Households and small guest houses want a refillable soap dispenser for the washbasin, because throwing away a bottle and pump at every refill is costly. We need a countertop dispenser with a hand-pressed pump. The user pours in a 250 ml refill without a funnel, then takes a dose with one press. Hands are wet and soapy, and people lift the full dispenser by its pump. The soap is water-based and at room temperature.

The pump must shut for transport and stay shut. It will also be sold as a spare for ordinary bottles with the common 24/410 neck, so its screw joint follows that finish.

The maker is a moulder of plastic houseware. Its moulds have no unscrewing cores, and their side cores pull only in a straight line.

| Need | Target or limit |
|---|---|
| Yearly volume | 300,000 |
| Factory cost | at most €1.20 |
| Refill | 250 ml at once |
| Soap out of the pump's reach | at most 15 ml |
| Height, width | at most 200 mm, 85 mm |
| Empty mass | at most 70 g |
| Dose per full press | 1.5 to 2.5 ml |
| Finger force at the end of a press | at most 30 N |
| Hard push straight down on the pump | 100 N |
| Soap outlet from the pump's axis | at least 28 mm, for the fingers |
| Press 20 mm off the axis | does not tip |
| Lifted by the pump | holds 7 N, twice the full weight |
| Shut for transport | no soap passes the pump |
| Pump's 24/410 thread | pitch 3.175 mm; 24 ±0.2 mm at the root, 22 ±0.2 mm at the crest |

---

**What a press and a refill demand**

A full dispenser weighs about 3.4 N, so the joint that carries it when lifted must hold 7 N. A press loads everything from the finger pad down to the counter, and the hard push raises that to 100 N. The pump has to return by itself, admit air to replace the soap, and close both soap and air ways for transport.

**A wide cup with a lid**

A one-piece bottle with a 24/410 neck is the obvious layout. Its bore is only about 18 mm, so a 250 ml refill needs a funnel, and a body wider than its neck will not come off a rigid core. I choose an open cup with a separate lid that carries the neck. The mouth is about 70 mm wide, and the cup flares from 55.6 mm at the foot to 74.4 mm at the rim, so it leaves a plain straight-pull mould.

Glass would suit a washbasin, but the cup contains about 42 cm³ of material. At 2.5 g/cm³ that is 105 g, over the limit for the whole product. In polypropylene (PP) it is 38 g. PP also resists soap and is cheap, so the cost aim carries it into six more pieces.

The lid plugs into the mouth. One bead, just under 0.2 mm tight on the diameter, keeps splashes out. Four catches sit in a groove and overlap the cup by 0.35 mm a side. A screwed lid would hold harder, but needs a large internal thread and a twist at each refill.

**Getting 2 ml through a 24/410 neck**

The barrel must pass the neck's 18.4 mm bore. It is 15.2 mm outside with a 12.3 mm bore that narrows slightly downward, on average about 118 mm² in area. The nominal stroke is 17.7 mm, of which the first 1 mm opens the outlet, so the dose is 16.7 × 118 = 1.97 ml.

The outlet could be a second ball, but a ball shuts only by its weight. I use a sliding piston ring instead. Its lips drag on the barrel while stem and piston base start down, and this opens a seat between ring and base. On the way up the spring closes that seat first, then lifts the ring. At rest the preload keeps it shut. The ring is soft LDPE, 0.15 mm oversize in the barrel. Its lighter lip in the stem flares only over its last 0.6 mm, so the barrel holds the ring harder than the stem does.

The inlet is a 4 mm stainless ball on a cone. Air enters through slits in the retaining cap and a 1.4 mm hole in the barrel. At rest that hole lies between the ring's two lips.

**The spring and the finger**

The spring is stainless because it stands in soap: 0.9 mm wire, 10.2 mm outside, 13 active coils. Its rate is 70,000 × 0.9⁴ / (8 × 9.3³ × 13) = 0.55 N/mm. Fitted 14 mm shorter than free, it gives 7.7 N at rest against an estimated 4 N of lip drag. At the stroke's end it gives 0.55 × 31.7 = 17.4 N. With drag and soap pressure I expect about 23 N at the finger.

**Locking without an unscrewing core**

Pressed down and turned clockwise, the head screws into the retaining cap. A full internal thread there would need an unscrewing core. Three lugs of 64 degrees do not, because prongs of the core reach them through slits, and those slits are also the air way.

Locked, the head is 20 mm down. A finger on the piston base holds the ball on its seat, and the head's hub plugs the cap's mouth. The thread's lead angle is about 4 degrees, so it holds itself.

**The collar's thread**

The standard crest of 22 mm would stretch the collar by (24.25 − 22) / 22 = 10% as it is stripped off its core. PP takes about 5%. A crest of 23.1 mm would come off, but it misses the standard and overlaps a neck of 23.5 mm by only 0.2 mm a side.

I therefore make the thread three lugs of 64 degrees, like the retaining cap's. Prongs of the mould reach their upper faces through slits in the collar's roof. The crest so has its full 22 mm and overlaps our 23.8 mm neck by 0.9 mm a side. The housing's flange is 21.4 mm wide, to pass the lugs.

**Moulding and bought parts**

At 300,000 a year, all shaped plastic pieces are injection moulded. The lid, head, stem and housing need splits or side cores; the head's spout channel is straight for that reason. The barrel's bore comes off a polished core with only 0.1 degree of draft. Half a degree would narrow it by 0.29 mm over the ring's travel, twice the ring's fit.

The piston base is HDPE, with open flutes that pull straight. The gasket is cut from polyethylene foam, the dip tube from extruded LDPE, and the spring is coiled from wire. Only the ball is bought finished.

**Order of assembly**

1. Slide the retaining cap onto the stem and press on the head.
2. Push the piston ring into the stem's foot, then press in the piston base by its disc, to a set depth.
3. Push the ball past its nibs in the housing and drop in the spring.
4. Set the collar on the flange, insert the plunger and snap on the retaining cap.
5. Fit gasket and dip tube.
6. Screw the pump to the lid and snap the lid into the cup.

**Check against the brief**

*Size and contents.* Height is met at about 180 mm, width at 74.4 mm and mass at 60 g. The refill is met: the cup holds about 290 ml to the brim, and the 40 ml to spare covers 9 ml of leftover soap and under 5 ml displaced by the pump. Soap out of reach is met at about 9 ml, since the tube's slanted opening ends 4.3 mm above the floor.

*Pumping.* The dose is met. The stroke varies from 15.9 to 18.1 mm with the spout's direction, because that shifts where the threads meet, and gives 1.8 to 2.0 ml. Finger force is to be tested.

*Use on the counter.* The outlet is met at 31 mm from the axis, but it lies inside the 37 mm radius of the rim, so a late drip lands on the lid. Tipping is met: the foot bears out to almost 26 mm. Lifting is to be tested; I estimate that a loose, soapy lid lets go at about 10 N.

*Hard push.* The 100 N is to be tested. I estimate a margin of only 1.1 on PP's lasting strength, too thin for an estimate, so this stays open. With the spout turned, the head's thread can land on the end of a single lug. That case must be worked out first, and the lugs thickened if they fail it; the test must then cover several directions.

*Transport.* Shutting is missed so far. The hub is only about 0.07 mm tight, which moulding scatter can use up. Before release it needs a tighter fit, worked out from the measured scatter of hub and cap, and the lock will then be stiffer to turn. The model doesn't have that fit yet, and shutting must be tested with it. The lid is merely splash-tight, so a filled cup must stay upright. Locked, the spring is 1.6 mm from solid, less than I would like, though it only rests there; its coils still have to be reworked for more clearance.

*Thread.* As drawn, pitch is met, and so are the root along the lugs, at 24.0 to 24.15 mm, and the crest, at 22.0 to 22.1 mm. The root leaves only 0.05 mm for moulding scatter, so the collar's core must be corrected to measured samples. The lugs fill only about half a turn and the slits weaken the collar's roof, so spare pumps need a tightening test on other makers' bottles.

*Cost.* Not costed: pieces, moulds and assembly have yet to be priced against the €1.20. PP, a collar without an unscrewing core, lugs in place of a full thread and a single bought piece serve it.

design.py (build123d, millimetres) builds the pieces and their assembly, and ends with product, the parts list, where each made piece names the folder of its shop programs. Its other words: bodies: what moves as one, the first standing still; joins: how the copies of a body hold; joints: a tree, each at 0 in the pose drawn; after: joints that move first; holds_by: the pair that keeps a setting, or hand, or load; loose: taken away before the rest moves; flexible: thin and springy; stops: copies that meet at the end of a range; springs: their two ends; order: each copy with the way it comes from, and how far; show: about six seconds of the product at work; comes_out: pulls right out; yearly: how many are made in a year; spec: the ratings, loads, sizes and flows of such a product; turn: leaves its place by turning; lead: screwed in along its way.

FILE: design.py
"""Countertop soap dispenser: a cup, a snap-in lid and a screw-lock lotion pump of 2 ml."""
from math import cos, radians, sin, sqrt, tan

from build123d import *


# The cup's heights count from the counter; those of the lid and the pump from the top of the neck.
DRAFT = 0.6
PRESS_FIT, HOLD_RING_H = 0.1, 0.15  # on the diameter; each press fit also has a ring
FLANK = 30  # of threads and rings
ROOT_R = 0.4  # of inside corners

# Cup
CUP_H, CUP_WALL, CUP_RIM_R, CUP_FOOT_R = 102, 1.9, 0.7, 2
CUP_SIDE = [(27.8, 0), (28.4, 14), (29, 28), (30.8, 44), (33.3, 61), (35.6, 79), (37, 96), (37.2, CUP_H)]  # radius, height
CUP_FLOOR_Z, CUP_FLOOR_R = 3, 2
CUP_RECESS_D, CUP_RECESS_H = 48, 1.2  # inside the foot ring
DIMPLE_H, DRILL_POINT = 0.5, 118  # where the sprue is trimmed off

# Neck finish 24/410 (SP-410, L form, 8 threads an inch)
NECK_PITCH, NECK_T, NECK_E, NECK_I, NECK_H = 3.175, 23.8, 21.6, 18.4, 16.4
NECK_CREST_W, NECK_TURNS, NECK_THREAD_Z = 0.9, 2, -8.7

# Lid
LID_D, LID_WALL, LID_SEAT_Z, LID_BAND_H, LID_EDGE_R = 72.6, 1.3, -34.3, 4, 2.2
LID_SHOULDER_D, LID_DOME = 23.8, (24, -24)  # radius and height half way down the dome
SKIRT_D, SKIRT_H, SKIRT_T, SKIRT_TAPER = 70.1, 4.5, 0.9, 2
CATCHES, CATCH_W, CATCH_DOWN, CATCH_H, CATCH_PLAY = 4, 6, 2.9, 0.65, 0.1  # they snap 0.35 deep into a groove in the cup's mouth
SKIRT_BEADS, SKIRT_BEAD_R = [(0.9, 0.35), (CATCH_DOWN, 0.15)], 0.5  # how far below the seat, height

# Gasket
GASKET_D, GASKET_BORE, GASKET_SHEET, GASKET_GAP = 21.8, 15, 1.5, 1  # drawn unsqueezed; the collar presses it to the gap

# Housing
BARREL_D, BARREL_Z, SOCKET_D, SOCKET_Z = 15.2, -37, 7, -61.5
WELL_D, WELL_Z, WELL_RIBS, WELL_RIB_D, WELL_RIB_T = 12.5, -48.5, 8, 13.6, 1
FLANGE_D, FLANGE_TOP, GASKET_SEAT_D, GASKET_SEAT_Z = 21.4, 2.3, 15.5, -1.5  # the flange passes the collar's lugs
SPIGOT_D, SPIGOT_BORE, SPIGOT_TOP, BARB_Z, BARB_H = 15.9, 13.5, 7.6, 5.6, 0.35
TEETH, TEETH_Z = 36, 6.6  # pointed, so that the retaining cap finds its own place and then cannot turn
MOUTH_Z, BORE_D, BORE_TOP, BORE_Z, BORE_DRAFT = -0.8, 12.3, -2.5, -34, 0.1  # the bore comes finished off a polished core
VENT_D, VENT_Z = 1.4, -7  # between the piston ring's lips at rest
WELL_BORE, WELL_TOP, WELL_FLOOR, CAGE_D, CAGE_BORE = 10.7, -36, -47.3, 8.6, 6.2
THROAT_D, THROAT_Z, SEAT_ANGLE, SOCKET_TOP = 2.8, -52, 35, -53
SOCKET_GRIP, SOCKET_RING_H = 2.8, 0.1  # the ring bites into the dip tube
NIBS, NIB_BORE, NIB_RIB_BORE, NIB_W = 3, 3.7, 4.2, 1.2

# Collar
COLLAR_D, COLLAR_Z, COLLAR_TOP, COLLAR_EDGE_R = 26.2, -14.7, 3.8, 0.5
COLLAR_RIBS, COLLAR_RIB_D, COLLAR_RIB_H, COLLAR_BAND_H = 72, 1, 0.25, 0.8
COLLAR_T, COLLAR_DRAFT, COLLAR_HOLE = 24.25, 0.7, 16.9  # fits a 24/410 neck
COLLAR_E, COLLAR_SLIT_D, COLLAR_SLIT_PLAY = 22, 24.1, 2  # the thread is lugs under slits in the roof; the play is in degrees at each end of a lug

# Retaining cap
CAP_D, CAP_Z, CAP_TOP, CAP_EDGE_R, CAP_BORE = 19, 4.1, 9.2, 0.7, 10.4
GUIDE_TOP, GUIDE_Z, GUIDE_PLAY = 1.5, -2, 0.2  # a tube all round the stem
SLEEVE_D, SLEEVE_Z = 12.1, -4.4

# Locking thread of the head
LOCK_PITCH, LOCK_D, LOCK_CREST_W, LOCK_TURNS, LOCK_Z = 2.2, 9.9, 0.4, 2, 24
LUGS, LUG_ARC, LUG_BORE, LUG_Z = 3, 64, 8.9, 5.6  # the cap's thread, like the collar's, is three lugs, which need no unscrewing core
LOCK_GAP = 0.3  # left under the head's skirt when the ball is held; it closes if the head is forced

# Head; the spout points to -x
SHANK_D, SHANK_Z, HEAD_SKIRT_D, HEAD_SKIRT_Z = 8.3, 22, 16.8, 29.5
SHANK_END_D, SHANK_LEAD = 7.5, 1.2
HEAD_WALL, HUB_BORE = 1.2, 5.4
HUB_D, HUB_Z = CAP_BORE + 0.05, 28.3  # locked, the hub plugs the cap's mouth and so shuts the vent
PAD_R, PAD_ARC, PAD_EDGE_R = 10.5, 220, 0.7
REACH, TIP_W, TIP_Z, TIP_ANGLE = 32.5, 6, 41.4, 35
PAD = [(-34, 41.2, 1.7), (-25, 42.8, 1.8), (-15, 43.3, 2), (-7, 42.5, 2.2), (0, 41.6, 2.2), (6, 42.3, 2.4), (12, 44.4, 2.8)]  # x, top, thickness
PAD_SIDE = [(-14, 6.4), (-24, 3.9)]  # x, half width
SPOUT = [(-34, 4.8, 37), (-24, 5.2, 37.7), (-14, 5.6, 37.9), (-3, 6, 37.7)]
CHANNEL_D, CHANNEL_Z = 1.9, 39.6  # straight, for a side core that pulls straight
HUB_TOP = CHANNEL_Z + CHANNEL_D / 2 + 0.1
HEAD_TOP = 45  # clear above the pad

# Stem
STEM_D = 7.2
STEM_SPIGOT_D, STEM_TOP, STEM_BORE, STEM_LEAD = 6, 29, 3.7, 0.25
HEAD_RING_Z, BASE_RING_Z = 25, 2  # the rings that hold head and piston base
STEM_FOOT_D, STEM_FOOT_BORE, STEM_FOOT_TOP, STEM_SOCKET_TOP = 9.4, 7.5, -2.3, 4

# Piston ring
LIP_GRIP, SLEEVE_GRIP = 0.15, 0.15  # on the diameter; the barrel holds the ring over twice as hard as the stem does, which works the outlet
RING_H, RING_WAIST_D, RING_WALL, RING_EDGE_T, RING_WEB_T = 5.2, 12, 0.8, 0.5, 1
RING_SLEEVE_D, RING_BORE, RING_SEAT_D = 7.4, 5.7, 7.9  # the seat is too wide for the stem's foot, so the ring goes in one way up only
SLEEVE_LIP_H, SLEEVE_ROOT_R = 0.6, 0.25  # the sleeve flares only at its edge, so that it drags little
RING_WEB_TOP = SLEEVE_Z - (RING_H - RING_WEB_T) / 2

# Piston base
VALVE_Z, VALVE_LIFT, DISC_D, DISC_T = -10, 1, 10.4, 1.3
RIDERS, RIDER_D, RIDER_W = 6, 12.05, 1.5  # they run in the barrel as the plunger's lower bearing
FINS, FIN_T, FLUTED_D, PIN_D, PIN_Z, PIN_LEAD = 3, 1.8, 5.3, 8, -26.3, 2
FINGER_D, FINGER_CUP_D = 3.2, 2.4  # locked, the finger holds the ball on its seat

# Spring and ball
SPRING_D, SPRING_WIRE, SPRING_COILS, SPRING_FREE = 10.2, 0.9, 13, 50
SPRING_FITTED = VALVE_Z - DISC_T - WELL_FLOOR
BALL_D, BALL_LIFT = 4, 1.5

# Dip tube
TUBE_D = 5
TUBE_WALL, TUBE_L, TUBE_MITRE = 0.8, 77, 30

LEAN, LEAN_BEARING, LEAN_Z, LID_LIFT, SPOUT_TURN = 32.5, 41.5, 59.6, 6.8, -24


def slope(height, angle=DRAFT):
    return abs(height) * tan(radians(angle))


def flank_gap(crest_w, male_d, female_d):
    """How far apart, along the axis, two thread ridges lie when their flanks bear."""
    return crest_w + slope((male_d - female_d) / 2, FLANK)


BALL_Z = THROAT_Z - THROAT_D / 2 / tan(radians(SEAT_ANGLE)) + BALL_D / 2 / sin(radians(SEAT_ANGLE))
STROKE = LOCK_Z - LUG_Z - flank_gap(LOCK_CREST_W, LOCK_D, LUG_BORE)  # until the head's thread lands on the lugs
LOCKED = HEAD_SKIRT_Z - CAP_TOP - LOCK_GAP  # screwed down until the finger stands on the ball
STEM_FOOT_Z = RING_WEB_TOP + VALVE_LIFT
CATCH_FOOT_D = SKIRT_D - 2 * slope(CATCH_DOWN, SKIRT_TAPER)
PAD_MIDDLE = [(x, top - thick / 2) for x, top, thick in PAD]
TIP = Plane((-REACH, 0, TIP_Z), z_dir=(cos(radians(TIP_ANGLE)), 0, sin(radians(TIP_ANGLE))))


def spun(*points, arc=360):
    """A ring or disc about z, from the corners (radius, height) of its section."""
    return Solid.revolve(Face(Wire.make_polygon([(r, 0, z) for r, z in points])), arc, Axis.Z)


def post(d, start, end, draft=DRAFT, arc=360):
    """A round post or core, d across at start, that narrows toward end by the draft."""
    return spun((0, start), (d / 2, start), (d / 2 - slope(end - start, draft), end), (0, end), arc=arc)


def thread(root_d, crest_d, crest_w, pitch, turns, z):
    """A right-hand thread ridge that starts on +x at height z; its foot is sunk into the wall."""
    crest, foot = crest_d / 2, root_d / 2 + (root_d - crest_d) / 8
    half, lean = crest_w / 2 + slope(crest - foot, FLANK), slope(crest_w, 2)
    section = Wire.make_polygon([(foot, 0, z - half), (crest + lean, 0, z - crest_w / 2), (crest, 0, z + crest_w / 2), (foot, 0, z + half)])
    return Solid.sweep(Face(section), Edge.make_helix(pitch, pitch * turns, foot, (0, 0, z)), is_frenet=True)


def hold_ring(d, z, height=HOLD_RING_H):
    """A low ring on the diameter d, with a ramp on both sides; a negative height points inward."""
    crest, foot, land = d / 2 + height, d / 2 - height / 8, 0.15
    half = land + abs(crest - foot) / tan(radians(FLANK))
    return spun((foot, z - half), (crest, z - land), (crest, z + land), (foot, z + half))


def rim(part, z):
    """The round edges at height z."""
    return part.edges().filter_by(GeomType.CIRCLE).filter_by(lambda e: abs(e.arc_center.Z - z) < 1e-4)


def make_cup():
    inside = [(r - CUP_WALL, max(z, CUP_FLOOR_Z)) for r, z in CUP_SIDE]
    with BuildPart() as cup:
        with BuildSketch(Plane.XZ) as section:
            with BuildLine():
                Spline(*CUP_SIDE)
                Line(CUP_SIDE[-1], inside[-1])
                Spline(*inside)
                Polyline(inside[0], (0, CUP_FLOOR_Z), (0, 0), CUP_SIDE[0])
            make_face()
            fillet(section.vertices().group_by(Axis.Y)[-1], CUP_RIM_R)
            fillet(section.vertices().sort_by_distance(inside[0])[0], CUP_FLOOR_R)
            fillet(section.vertices().sort_by_distance(CUP_SIDE[0])[0], CUP_FOOT_R)
        revolve()
        add(hold_ring(CATCH_FOOT_D, CUP_H - CATCH_DOWN, CATCH_H + CATCH_PLAY), mode=Mode.SUBTRACT)
        add(post(CUP_RECESS_D, 0, CUP_RECESS_H, 30), mode=Mode.SUBTRACT)
        add(spun((0, 0), (slope(CUP_RECESS_H + DIMPLE_H, DRILL_POINT / 2), 0), (0, CUP_RECESS_H + DIMPLE_H)), mode=Mode.SUBTRACT)
    return cup.part


def make_lid():
    band, skirt_z = LID_SEAT_Z + LID_BAND_H, LID_SEAT_Z - SKIRT_H
    skirt_end = SKIRT_D / 2 - slope(SKIRT_H, SKIRT_TAPER)
    edge, shoulder = (LID_D / 2 - slope(LID_BAND_H, 2), band), (LID_SHOULDER_D / 2, -NECK_H)
    under_edge = (skirt_end - SKIRT_T - slope(band - skirt_z, 1), band - LID_WALL / 3)
    under_neck = (NECK_I / 2 + slope(NECK_H + LID_WALL), -NECK_H - LID_WALL)
    under_shoulder = (shoulder[0] - LID_WALL / 3, under_neck[1])
    with BuildPart() as lid:
        with BuildSketch(Plane.XZ) as section:
            with BuildLine():
                Polyline(under_shoulder, under_neck, (NECK_I / 2, 0), (NECK_E / 2, 0), (NECK_E / 2, -NECK_H), shoulder)
                ThreePointArc(shoulder, LID_DOME, edge)
                Polyline(edge, (LID_D / 2, LID_SEAT_Z), (SKIRT_D / 2, LID_SEAT_Z), (skirt_end, skirt_z), (skirt_end - SKIRT_T, skirt_z), under_edge)
                ThreePointArc(under_edge, (LID_DOME[0] - LID_WALL / 3, LID_DOME[1] - LID_WALL), under_shoulder)
            make_face()
            for corner, radius in ((edge, LID_EDGE_R), (under_edge, LID_WALL), (under_neck, LID_WALL), ((NECK_E / 2, -NECK_H), ROOT_R)):
                fillet(section.vertices().sort_by_distance(corner)[0], radius)
            # The upper bead is a little wider than the cup's mouth and keeps splashes out; the lower one leads the lid in
            with Locations([(SKIRT_D / 2 - slope(down, SKIRT_TAPER) + height - SKIRT_BEAD_R, LID_SEAT_Z - down) for down, height in SKIRT_BEADS]):
                Circle(SKIRT_BEAD_R)
        revolve()
        with BuildPart():
            with BuildSketch(Plane.XY.offset(LID_SEAT_Z)):
                with PolarLocations(SKIRT_D / 2, CATCHES):
                    Rectangle(CATCH_W, CATCH_W)
            extrude(amount=-SKIRT_H)
            add(hold_ring(CATCH_FOOT_D, LID_SEAT_Z - CATCH_DOWN, CATCH_H), mode=Mode.INTERSECT)
        add(thread(NECK_E, NECK_T, NECK_CREST_W, NECK_PITCH, NECK_TURNS, NECK_THREAD_Z))
    return lid.part


def make_gasket():
    with BuildPart() as gasket:
        with BuildSketch():
            Circle(GASKET_D / 2)
            Circle(GASKET_BORE / 2, mode=Mode.SUBTRACT)
        extrude(amount=GASKET_SHEET)
    return gasket.part


def spigot():
    """The housing's top with its snap bead: a long lead-in above, a steep flank below."""
    r = SPIGOT_D / 2
    return spun((0, FLANGE_TOP), (r, FLANGE_TOP), (r, BARB_Z - 0.4), (r + BARB_H, BARB_Z - 0.2), (r + BARB_H, BARB_Z + 0.2), (r, BARB_Z + 1.2), (r - 0.05, SPIGOT_TOP), (0, SPIGOT_TOP))


def teeth():
    """Wedges all round the spigot's top: cut from the housing, added to the retaining cap."""
    inner, outer = SPIGOT_BORE / 2 - BARB_H, SPIGOT_D / 2 + BARB_H
    half = slope(outer, 180 / TEETH)
    with BuildPart(mode=Mode.PRIVATE) as wedge:
        with BuildSketch(Plane.YZ.offset(inner)):
            Polygon((0, TEETH_Z), (half, SPIGOT_TOP), (-half, SPIGOT_TOP), align=None)
        extrude(amount=outer - inner)
    return [wedge.part.rotate(Axis.Z, 360 * k / TEETH) for k in range(TEETH)]


def chamber():
    """The housing's inside above the ball's cage: mouth, bore and spring well."""
    mouth = [(SPIGOT_BORE / 2, SPIGOT_TOP), (SPIGOT_BORE / 2 - slope(SPIGOT_TOP - MOUTH_Z, 1), MOUTH_Z)]
    bore = [(BORE_D / 2, BORE_TOP), (BORE_D / 2 - slope(BORE_TOP - BORE_Z, BORE_DRAFT), BORE_Z)]
    well = [(WELL_BORE / 2, WELL_TOP), (WELL_BORE / 2 - slope(WELL_TOP - WELL_FLOOR), WELL_FLOOR)]
    return spun((0, SPIGOT_TOP), *mouth, *bore, *well, (0, WELL_FLOOR))


def make_housing():
    seat_top = THROAT_Z + (CAGE_BORE - THROAT_D) / 2 / tan(radians(SEAT_ANGLE))
    nib_z = BALL_Z + BALL_LIFT + sqrt(BALL_D**2 - NIB_BORE**2) / 2
    guide, nib, back = NIB_RIB_BORE / 2, NIB_BORE / 2, (CAGE_BORE + CAGE_D) / 4
    with BuildPart() as housing:
        add(spigot())
        add(post(FLANGE_D, GASKET_GAP, FLANGE_TOP))
        add(post(GASKET_SEAT_D, GASKET_GAP, GASKET_SEAT_Z))
        add(post(BARREL_D, GASKET_SEAT_Z, BARREL_Z, 0.8))
        add(post(WELL_D, BARREL_Z, WELL_Z))
        add(post(CAGE_D, WELL_Z, SOCKET_TOP, 4))
        add(post(SOCKET_D, SOCKET_TOP, SOCKET_Z))
        for step in (WELL_Z, SOCKET_TOP):
            fillet(rim(housing, step).sort_by(SortBy.RADIUS)[0], ROOT_R)
        with BuildSketch(Plane.XY.offset(BARREL_Z)):
            with PolarLocations(WELL_D / 2, WELL_RIBS):
                Rectangle(WELL_RIB_D - WELL_D, WELL_RIB_T)
        extrude(amount=WELL_Z - BARREL_Z + 1, taper=DRAFT)
        add(chamber(), mode=Mode.SUBTRACT)
        add(teeth(), mode=Mode.SUBTRACT)
        # Ball seat and tube socket
        add(spun((0, WELL_FLOOR), (CAGE_BORE / 2 + 0.1, WELL_FLOOR), (CAGE_BORE / 2, seat_top), (THROAT_D / 2, THROAT_Z), (THROAT_D / 2 - slope(THROAT_Z - SOCKET_TOP, 2), SOCKET_TOP), (0, SOCKET_TOP)), mode=Mode.SUBTRACT)
        add(post(TUBE_D - PRESS_FIT, SOCKET_TOP, SOCKET_TOP - SOCKET_GRIP, 0), mode=Mode.SUBTRACT)
        add(post(TUBE_D - PRESS_FIT, SOCKET_TOP - SOCKET_GRIP, SOCKET_Z, -1.5), mode=Mode.SUBTRACT)
        add(hold_ring(TUBE_D - PRESS_FIT, SOCKET_TOP - SOCKET_GRIP / 2, -SOCKET_RING_H))
        # Ribs guide the ball, and their nibs limit its lift
        with BuildPart(mode=Mode.PRIVATE) as rib:
            with BuildSketch(Plane.XZ):
                Polygon((back, WELL_FLOOR), (guide, WELL_FLOOR), (nib, nib_z + 0.3), (nib, nib_z), (guide, nib_z - 0.7), (guide, THROAT_Z + 0.6), (back, THROAT_Z + 0.6), align=None)
            extrude(amount=NIB_W, both=True)
            with BuildSketch(Plane.XY.offset(THROAT_Z)):
                Rectangle(CAGE_D, NIB_W)
            extrude(amount=WELL_FLOOR - THROAT_Z, taper=1, mode=Mode.INTERSECT)
        with PolarLocations(0, NIBS):
            add(rib.part)
        with BuildSketch(Plane.YZ):
            with Locations((0, VENT_Z)):
                Circle(VENT_D / 2)
        extrude(amount=BARREL_D, mode=Mode.SUBTRACT)
    return housing.part


def make_collar():
    rib_z = COLLAR_Z + COLLAR_BAND_H
    # The lugs bear under the top turn of the neck's thread
    lug_z = NECK_THREAD_Z + NECK_PITCH * (NECK_TURNS - 1) - flank_gap(NECK_CREST_W, NECK_T, COLLAR_E)
    lug = thread(COLLAR_T, COLLAR_E, NECK_CREST_W, NECK_PITCH, LUG_ARC / 360, lug_z)
    slit = post(COLLAR_SLIT_D, lug_z, COLLAR_TOP, -DRAFT, LUG_ARC + 2 * COLLAR_SLIT_PLAY) - post(COLLAR_E, lug_z, COLLAR_TOP)
    slit = slit.rotate(Axis.Z, -COLLAR_SLIT_PLAY)
    with BuildPart() as collar:
        add(post(COLLAR_D, COLLAR_Z, COLLAR_TOP))
        fillet(rim(collar, COLLAR_TOP), COLLAR_EDGE_R)
        add(post(COLLAR_D + 2 * COLLAR_RIB_H + 0.1, COLLAR_Z, rib_z, 2))
        add(post(COLLAR_T, COLLAR_Z, FLANGE_TOP, COLLAR_DRAFT), mode=Mode.SUBTRACT)
        fillet(rim(collar, FLANGE_TOP), ROOT_R)
        add(post(COLLAR_HOLE, FLANGE_TOP, COLLAR_TOP, 1), mode=Mode.SUBTRACT)
        # The slit over each lug lets a prong of the mould reach its upper face
        for k in range(LUGS):
            place = Location((0, 0, NECK_PITCH * k / LUGS), 360 * k / LUGS)
            add(slit.moved(place), mode=Mode.SUBTRACT)
            add(lug.moved(place))
        with PolarLocations((COLLAR_D - COLLAR_RIB_D) / 2 + COLLAR_RIB_H, COLLAR_RIBS):
            add(post(COLLAR_RIB_D, rib_z, COLLAR_TOP - COLLAR_EDGE_R))
    return collar.part


def make_retaining_cap():
    window = post(CAP_BORE, LUG_Z - 1, GUIDE_Z, -DRAFT, LUG_ARC) - post(LUG_BORE, GUIDE_TOP, GUIDE_Z)
    ridge = thread(CAP_BORE, LUG_BORE, LOCK_CREST_W, LOCK_PITCH, LUG_ARC / 360, LUG_Z)
    with BuildPart() as cap:
        add(post(CAP_D, CAP_Z, CAP_TOP, 1))
        fillet(rim(cap, CAP_TOP), CAP_EDGE_R)
        add(spigot(), mode=Mode.SUBTRACT)
        add(post(SPIGOT_BORE + PRESS_FIT / 2, SPIGOT_TOP, MOUTH_Z, 1))
        add(teeth())
        add(post(SLEEVE_D, MOUTH_Z, SLEEVE_Z))
        add(post(CAP_BORE, CAP_TOP, GUIDE_TOP), mode=Mode.SUBTRACT)
        add(post(STEM_D + GUIDE_PLAY, GUIDE_TOP, GUIDE_Z, -DRAFT), mode=Mode.SUBTRACT)
        add(post(CAP_BORE, GUIDE_Z, SLEEVE_Z, -DRAFT), mode=Mode.SUBTRACT)
        # The slit under each lug, outside the guide, lets the core reach it and lets air in
        for k in range(LUGS):
            add(window.rotate(Axis.Z, 360 * k / LUGS), mode=Mode.SUBTRACT)
            add(ridge.moved(Location((0, 0, LOCK_PITCH * k / LUGS), 360 * k / LUGS)))
    return cap.part


def below(line, floor=0):
    """All that lies under a curve (x, height) that runs across the head."""
    y = -3 * PAD_R
    curve = Edge.make_spline([(x, y, z) for x, z in line])
    sides = Wire.make_polygon([curve @ 1, (line[-1][0], y, floor), (line[0][0], y, floor), curve @ 0], close=False)
    return Solid.extrude(Face(Wire([curve, *sides.edges()])), (0, -2 * y, 0))


def channel():
    """The spout's channel, from the head's axis out past the tip."""
    return post(CHANNEL_D, 0, REACH + 2, -DRAFT).moved(Location((0, 0, CHANNEL_Z), (0, -90, 0)))


def hub_bore():
    """The passage from the stem's top up to the channel."""
    return post(HUB_BORE, STEM_TOP, HUB_TOP, 1)


def head_ring(d):
    return hold_ring(d - 2 * slope(HEAD_RING_Z - SHANK_Z), HEAD_RING_Z)


def base_ring(d):
    return hold_ring(d - 2 * slope(BASE_RING_Z - STEM_FOOT_Z), BASE_RING_Z)

def make_head():
    with BuildPart() as head:
        # Saddle pad
        with BuildSketch(Plane.XY.offset(HEAD_SKIRT_Z)):
            with BuildLine():
                back = CenterArc((0, 0), PAD_R, -PAD_ARC / 2, PAD_ARC)
                side = Spline(back @ 1, *PAD_SIDE, (-REACH - 0.5, TIP_W / 2), tangents=(back % 1, (-1, -0.08)))
                mirror(side, Plane.XZ)
                Line(side @ 1, (-REACH - 0.5, -TIP_W / 2))
            make_face()
        extrude(amount=HEAD_TOP - HEAD_SKIRT_Z)
        add(below([(x, top) for x, top, _ in PAD]), mode=Mode.INTERSECT)
        add(below([(x, top - thick) for x, top, thick in PAD]), mode=Mode.SUBTRACT)
        fillet([e for e in head.edges() if e.length > PAD_R], PAD_EDGE_R)
        # Skirt, hub and spout hang from the pad
        with BuildPart(mode=Mode.PRIVATE) as body:
            add(post(HEAD_SKIRT_D, HEAD_SKIRT_Z, HEAD_TOP, -1))
            add(post(HEAD_SKIRT_D - 2 * HEAD_WALL, HEAD_SKIRT_Z, HEAD_TOP, 1), mode=Mode.SUBTRACT)
            add(post(HUB_D, HUB_Z, HEAD_TOP, -DRAFT))
            chamfer(rim(body, HUB_Z), STEM_LEAD)
            for x, width, z in SPOUT:
                with BuildSketch(Plane.YZ.offset(x)):
                    with BuildLine():
                        keel = CenterArc((0, z + width / 2), width / 2, 182, 176)
                        Polyline(keel @ 1, (width / 2 + 0.1, HEAD_TOP), (-width / 2 - 0.1, HEAD_TOP), keel @ 0)
                    make_face()
            loft()
            add(below(PAD_MIDDLE), mode=Mode.INTERSECT)
        add(body.part)
        split(bisect_by=TIP)
        add(spun((0, HUB_Z), (SHANK_D / 2, HUB_Z), (SHANK_D / 2, SHANK_Z + SHANK_LEAD), (SHANK_END_D / 2, SHANK_Z), (0, SHANK_Z)))
        add(thread(SHANK_D, LOCK_D, LOCK_CREST_W, LOCK_PITCH, LOCK_TURNS, LOCK_Z))
        add(post(STEM_SPIGOT_D - PRESS_FIT, SHANK_Z, STEM_TOP + 0.3), mode=Mode.SUBTRACT)
        add(head_ring(STEM_SPIGOT_D - PRESS_FIT), mode=Mode.SUBTRACT)
        add(hub_bore(), mode=Mode.SUBTRACT)
        add(channel(), mode=Mode.SUBTRACT)
    return head.part


def make_stem():
    with BuildPart() as stem:
        add(post(STEM_FOOT_D, STEM_FOOT_Z, STEM_FOOT_TOP, 0))
        add(post(STEM_D, STEM_FOOT_TOP, SHANK_Z, 0))
        add(post(STEM_SPIGOT_D, SHANK_Z, STEM_TOP))
        chamfer(rim(stem, STEM_TOP), STEM_LEAD)
        add(head_ring(STEM_SPIGOT_D))
        add(post(STEM_FOOT_BORE, STEM_FOOT_Z, SLEEVE_Z + VALVE_LIFT + 0.2, 0), mode=Mode.SUBTRACT)
        chamfer(rim(stem, STEM_FOOT_Z).sort_by(SortBy.RADIUS)[0], STEM_LEAD)
        add(post(FLUTED_D - PRESS_FIT, STEM_FOOT_Z, STEM_SOCKET_TOP), mode=Mode.SUBTRACT)
        add(base_ring(FLUTED_D - PRESS_FIT), mode=Mode.SUBTRACT)
        add(post(STEM_BORE, STEM_SOCKET_TOP, STEM_TOP, -DRAFT), mode=Mode.SUBTRACT)
    return stem.part


def make_piston_ring():
    """Drawn unsqueezed: two lips seal in the barrel, a lighter one in the stem's foot, and the seat on the valve disc."""
    top, bottom, web = SLEEVE_Z, SLEEVE_Z - RING_H, RING_WEB_TOP - RING_WEB_T
    lip, waist, sleeve, seat = (BORE_D + LIP_GRIP) / 2, RING_WAIST_D / 2, (STEM_FOOT_BORE + SLEEVE_GRIP) / 2, RING_SEAT_D / 2
    with BuildPart() as ring:
        with BuildSketch(Plane.XZ) as section:
            with BuildLine():
                Polyline(
                    (RING_BORE / 2, RING_WEB_TOP), (sleeve - RING_EDGE_T, top), (sleeve, top), (RING_SLEEVE_D / 2, top - SLEEVE_LIP_H),
                    (RING_SLEEVE_D / 2, RING_WEB_TOP), (waist - RING_WALL, RING_WEB_TOP), (lip - RING_EDGE_T, top), (lip, top), (waist, RING_WEB_TOP),
                    (waist, web), (lip, bottom), (lip - RING_EDGE_T, bottom), (waist - RING_WALL, web),
                    (seat + slope(web - VALVE_Z, 1), web), (seat, VALVE_Z), (seat - RING_WALL, VALVE_Z), (RING_BORE / 2, web), close=True)
            make_face()
            fillet(section.vertices().sort_by_distance((RING_SLEEVE_D / 2, RING_WEB_TOP))[0], SLEEVE_ROOT_R)
        revolve()
    return ring.part


def make_piston_base():
    """Above the valve disc a fluted shank; below it a fluted pin, which keeps the spring from buckling and ends in the finger."""
    under, held_ball = VALVE_Z - DISC_T, BALL_Z + LOCKED
    finger_z = held_ball + sqrt(BALL_D**2 - FINGER_CUP_D**2) / 2
    shank = [(FLUTED_D / 2 - slope(STEM_SOCKET_TOP - STEM_FOOT_Z), STEM_SOCKET_TOP), (FLUTED_D / 2 + slope(STEM_FOOT_Z - VALVE_Z), VALVE_Z)]
    pin = [(PIN_D / 2, under), (PIN_D / 2 - slope(under - PIN_Z), PIN_Z + PIN_LEAD), (FINGER_D / 2 + slope(PIN_Z - finger_z), PIN_Z), (FINGER_D / 2, finger_z)]
    with BuildPart() as base:
        for end in (STEM_SOCKET_TOP, finger_z):
            with BuildSketch(Plane.XY.offset(VALVE_Z)):
                with PolarLocations(0, FINS):
                    Rectangle(PIN_D, FIN_T, align=(Align.MIN, Align.CENTER))
            extrude(amount=end - VALVE_Z, taper=DRAFT)
        add(spun((0, STEM_SOCKET_TOP), *shank, *pin, (0, finger_z)) + base_ring(FLUTED_D), mode=Mode.INTERSECT)
        with BuildSketch(Plane.XY.offset(VALVE_Z)):
            with PolarLocations(0, RIDERS):
                Rectangle(RIDER_D, RIDER_W, align=(Align.MIN, Align.CENTER))
            Circle(RIDER_D / 2, mode=Mode.INTERSECT)
            Circle(DISC_D / 2)
        extrude(amount=-DISC_T)
        with Locations((0, 0, held_ball)):
            Sphere(BALL_D / 2, mode=Mode.SUBTRACT)
    return base.part


def make_spring():
    with BuildPart() as spring:
        with BuildSketch():
            Circle(SPRING_D / 2)
            Circle(SPRING_D / 2 - SPRING_WIRE, mode=Mode.SUBTRACT)
        extrude(amount=SPRING_FITTED)
    return spring.part


def make_ball():
    with BuildPart() as ball:
        Sphere(BALL_D / 2)
    return ball.part


def make_dip_tube():
    with BuildPart() as tube:
        with BuildSketch():
            Circle(TUBE_D / 2)
            Circle(TUBE_D / 2 - TUBE_WALL, mode=Mode.SUBTRACT)
        extrude(amount=-TUBE_L - TUBE_D)
        split(bisect_by=Plane.XY.offset(-TUBE_L).rotated((0, TUBE_MITRE, 0)))
    return tube.part


PUMP = Pos(0, 0, LEAN_Z) * Rot(Z=LEAN_BEARING) * Rot(Y=LEAN) * Rot(Z=SPOUT_TURN - LEAN_BEARING) * Pos(0, 0, CUP_H - LID_SEAT_Z + LID_LIFT - LEAN_Z)
UP = Plane(PUMP).z_dir


def at(z, x=0):
    return list((PUMP * Pos(x, 0, z)).position)


if __name__ == "__main__":
    assembly = Compound(children=[
        Location() * make_cup(),  # Cup-1
        PUMP * make_lid(),  # Lid-1
        PUMP * Pos(0, 0, (GASKET_GAP - GASKET_SHEET) / 2) * make_gasket(),  # Gasket-1
        PUMP * make_housing(),  # Housing-1
        PUMP * make_collar(),  # Collar-1
        PUMP * make_retaining_cap(),  # Retaining cap-1
        PUMP * make_head(),  # Head-1
        PUMP * make_stem(),  # Stem-1
        PUMP * make_piston_ring(),  # Piston ring-1
        PUMP * make_piston_base(),  # Piston base-1
        PUMP * Pos(0, 0, WELL_FLOOR) * make_spring(),  # Spring-1
        PUMP * Pos(0, 0, BALL_Z) * make_ball(),  # Ball-1
        PUMP * Pos(0, 0, SOCKET_TOP) * Rot(Z=LEAN_BEARING - SPOUT_TURN) * make_dip_tube(),  # Dip tube-1
    ])

LOCK_ANGLE = 360 * (LOCKED - STROKE) / LOCK_PITCH

product = {
    "name": "Soap dispenser",
    "yearly": 300000,
    "pieces": {
        "Cup": {"folder": "cup", "material": "PP", "finish": "#b2e052 plastic"},
        "Lid": {"folder": "lid", "material": "PP", "finish": "clear", "flexible": True},  # frosted; the dome is stiff, and only the skirt springs in the cup's mouth
        "Gasket": {"folder": "gasket", "material": "foam", "finish": "white plastic"},  # dense closed-cell polyethylene foam
        "Housing": {"folder": "housing", "material": "PP", "finish": "#eef0ea plastic"},  # translucent natural PP
        "Collar": {"folder": "collar", "material": "PP", "finish": "white plastic"},
        "Retaining cap": {"folder": "retaining_cap", "material": "PP", "finish": "white plastic"},
        "Head": {"folder": "head", "material": "PP", "finish": "white plastic"},
        "Stem": {"folder": "stem", "material": "PP", "finish": "white plastic"},
        "Piston ring": {"folder": "piston_ring", "material": "LDPE", "finish": "white plastic", "flexible": True},
        "Piston base": {"folder": "piston_base", "material": "HDPE", "finish": "white plastic"},
        "Spring": {"folder": "spring", "material": "stainless steel 304", "finish": "stainless steel"},
        "Ball": {"bought": "BALL 4", "material": "stainless steel 304"},
        "Dip tube": {"folder": "dip_tube", "material": "LDPE", "finish": "clear", "flexible": True},  # milky
    },
    "bodies": {
        "cup": ["Cup-1"],
        "lid": ["Lid-1"],
        "collar": ["Collar-1"],
        "housing": ["Housing-1", "Gasket-1", "Retaining cap-1", "Dip tube-1"],
        "lock": ["Spring-1"],
        "plunger": ["Head-1", "Stem-1", "Piston base-1"],
        "ring": ["Piston ring-1"],
        "ball": ["Ball-1"],
    },
    "joins": [
        ["Retaining cap-1", "Housing-1", "snap"],
        # Each press fit is backed by a low ring, which a pull must strip
        ["Dip tube-1", "Housing-1", "press"],
        ["Head-1", "Stem-1", "press"],
        ["Piston base-1", "Stem-1", "press"],
    ],
    "joints": [
        # The lid snaps into the cup and is free in the hand
        {"name": "lid", "type": "turn-slide", "on": "cup", "moves": "lid", "at": [0, 0, LEAN_Z], "axis": [0, 0, 1], "about": list(Vector(0, 1, 0).rotate(Axis.Z, LEAN_BEARING)),
         "range": {"turn": [-LEAN, 0], "slide": [-LID_LIFT, 100]}, "after": {"lid.turn": -LEAN, "lid.slide": 5}, "loose": True},
        {"name": "collar", "type": "screw", "on": "lid", "moves": "collar", "at": at(0), "axis": list(UP), "pitch": NECK_PITCH, "range": [0, 360 * 1.5], "comes_out": True},  # one turn frees the lugs
        {"name": "swivel", "type": "hinge", "on": "collar", "moves": "housing", "at": at(FLANGE_TOP), "axis": list(UP), "holds_by": ["Gasket-1", "Lid-1"]},
        # Turning the spout shifts where the threads meet, so the stroke is 15.9 to 18.1
        {"name": "press", "type": "turn-slide", "on": "lock", "moves": "plunger", "at": at(0), "axis": list(UP), "range": {"slide": [-STROKE, 0], "turn": [-180, 180]}},
        {"name": "lock", "type": "screw", "on": "housing", "moves": "lock", "at": at(0), "axis": list(UP), "pitch": LOCK_PITCH, "range": [-LOCK_ANGLE, 0], "after": {"press.slide": -STROKE}},
        # The barrel's drag holds the ring back at each turn of the stroke: the outlet opens going down and shuts going up
        {"name": "outlet", "type": "slide", "on": "plunger", "moves": "ring", "at": at(VALVE_Z), "axis": list(UP), "range": [0, VALVE_LIFT], "after": {"press.slide": -VALVE_LIFT}, "holds_by": "load"},
        {"name": "inlet", "type": "slide", "on": "housing", "moves": "ball", "at": at(BALL_Z), "axis": list(UP), "range": [0, BALL_LIFT], "holds_by": "load"},
    ],
    "stops": [
        {"joint": "lid.turn", "at": 0, "between": ["Housing-1", "Cup-1"]},
        {"joint": "lid.slide", "at": -LID_LIFT, "between": ["Lid-1", "Cup-1"]},
        {"joint": "press.slide", "at": -STROKE, "between": ["Head-1", "Retaining cap-1"]},
        {"joint": "press.slide", "at": 0, "between": ["Piston ring-1", "Retaining cap-1"]},
        {"joint": "lock", "at": -LOCK_ANGLE, "between": ["Piston base-1", "Ball-1"]},
        {"joint": "outlet", "at": 0, "between": ["Piston ring-1", "Piston base-1"]},
        {"joint": "outlet", "at": VALVE_LIFT, "between": ["Piston ring-1", "Stem-1"]},
        {"joint": "inlet", "at": 0, "between": ["Ball-1", "Housing-1"]},
        {"joint": "inlet", "at": BALL_LIFT, "between": ["Ball-1", "Housing-1"]},
    ],
    "springs": [{"copy": "Spring-1", "from": ["housing", at(WELL_FLOOR)], "to": ["plunger", at(VALVE_Z - DISC_T)]}],
    "order": [
        {"put": ["Cup-1"]},
        {"group": "plunger", "steps": [
            {"put": ["Stem-1"]},
            {"put": ["Retaining cap-1"], "from": list(UP), "travel": 40},
            {"put": ["Head-1"], "from": list(UP), "travel": 15},  # pressed home while the stem stands on a mandrel that bears on the roof of its empty foot
            {"put": ["Piston ring-1"], "from": list(-UP), "travel": 10},
            {"put": ["Piston base-1"], "from": list(-UP), "travel": 20},  # pressed in by its disc, with a ram that stops at depth, while the head's pad lies in a nest
        ]},
        {"group": "pump", "steps": [
            {"put": ["Housing-1"]},
            {"put": ["Ball-1"], "from": list(UP), "travel": 65},  # pushed past the nibs
            {"put": ["Spring-1"], "from": list(UP), "travel": 60},
            {"put": ["Collar-1"], "from": list(UP), "travel": 30},
            {"put": ["@plunger"], "from": list(UP), "travel": 45},  # a forked ram under the head snaps the cap on
            {"put": ["Gasket-1"], "from": list(-UP), "travel": 70},
            {"put": ["Dip tube-1"], "from": list(-UP), "travel": 15},
            {"put": ["Lid-1"], "path": [list(-UP * NECK_H), list(-UP * 135)], "lead": NECK_PITCH, "at": at(0)},  # it is the collar that is turned
        ]},
        {"put": ["@pump"], "from": list(UP), "travel": 120},
    ],
    "show": [
        {"move": {"lid.slide": 5}, "seconds": 0.3},
        {"move": {"lid.turn": -LEAN}, "seconds": 1},
        {"move": {"lid.slide": -LID_LIFT}, "seconds": 0.5},
        {"move": {"press.slide": -VALVE_LIFT, "outlet": VALVE_LIFT}, "seconds": 0.2},
        {"move": {"press.slide": -STROKE}, "seconds": 0.8},
        {"move": {"press.slide": VALVE_LIFT - STROKE, "outlet": 0, "inlet": BALL_LIFT}, "seconds": 0.2},
        {"move": {"press.slide": 0}, "seconds": 0.7},
        {"move": {"inlet": 0}, "seconds": 0.2},
        {"move": {"press.slide": -STROKE, "outlet": VALVE_LIFT}, "seconds": 0.8},
        {"move": {"lock": -LOCK_ANGLE}, "seconds": 1.5},
    ],
    "spec": {
        "grams": 60,
        "loads": [{"on": "Head-1", "newtons": 100, "way": list(-UP), "at": at(HUB_TOP)}],
        "flows": [
            {"of": "soap", "bar": 1, "in": at(SOCKET_TOP - TUBE_L + 3), "out": at(CHANNEL_Z - VALVE_LIFT, 4 - REACH), "bore": 1.5,
             "open": {"press.slide": -VALVE_LIFT, "outlet": VALVE_LIFT, "inlet": BALL_LIFT}, "shut": {"press.slide": 0, "outlet": 0, "inlet": 0}},
            # The vent: open at the foot of a stroke, shut when the head is locked
            {"of": "air", "bar": 0.1, "in": at(CAP_TOP + 0.1, CAP_BORE / 2 + 0.6), "out": at(VENT_Z, BARREL_D / 2 - 0.5), "bore": 1,
             "open": {"press.slide": -STROKE, "outlet": VALVE_LIFT}, "shut": {"press.slide": -STROKE, "lock": -LOCK_ANGLE, "outlet": VALVE_LIFT}},
        ],
    },
}
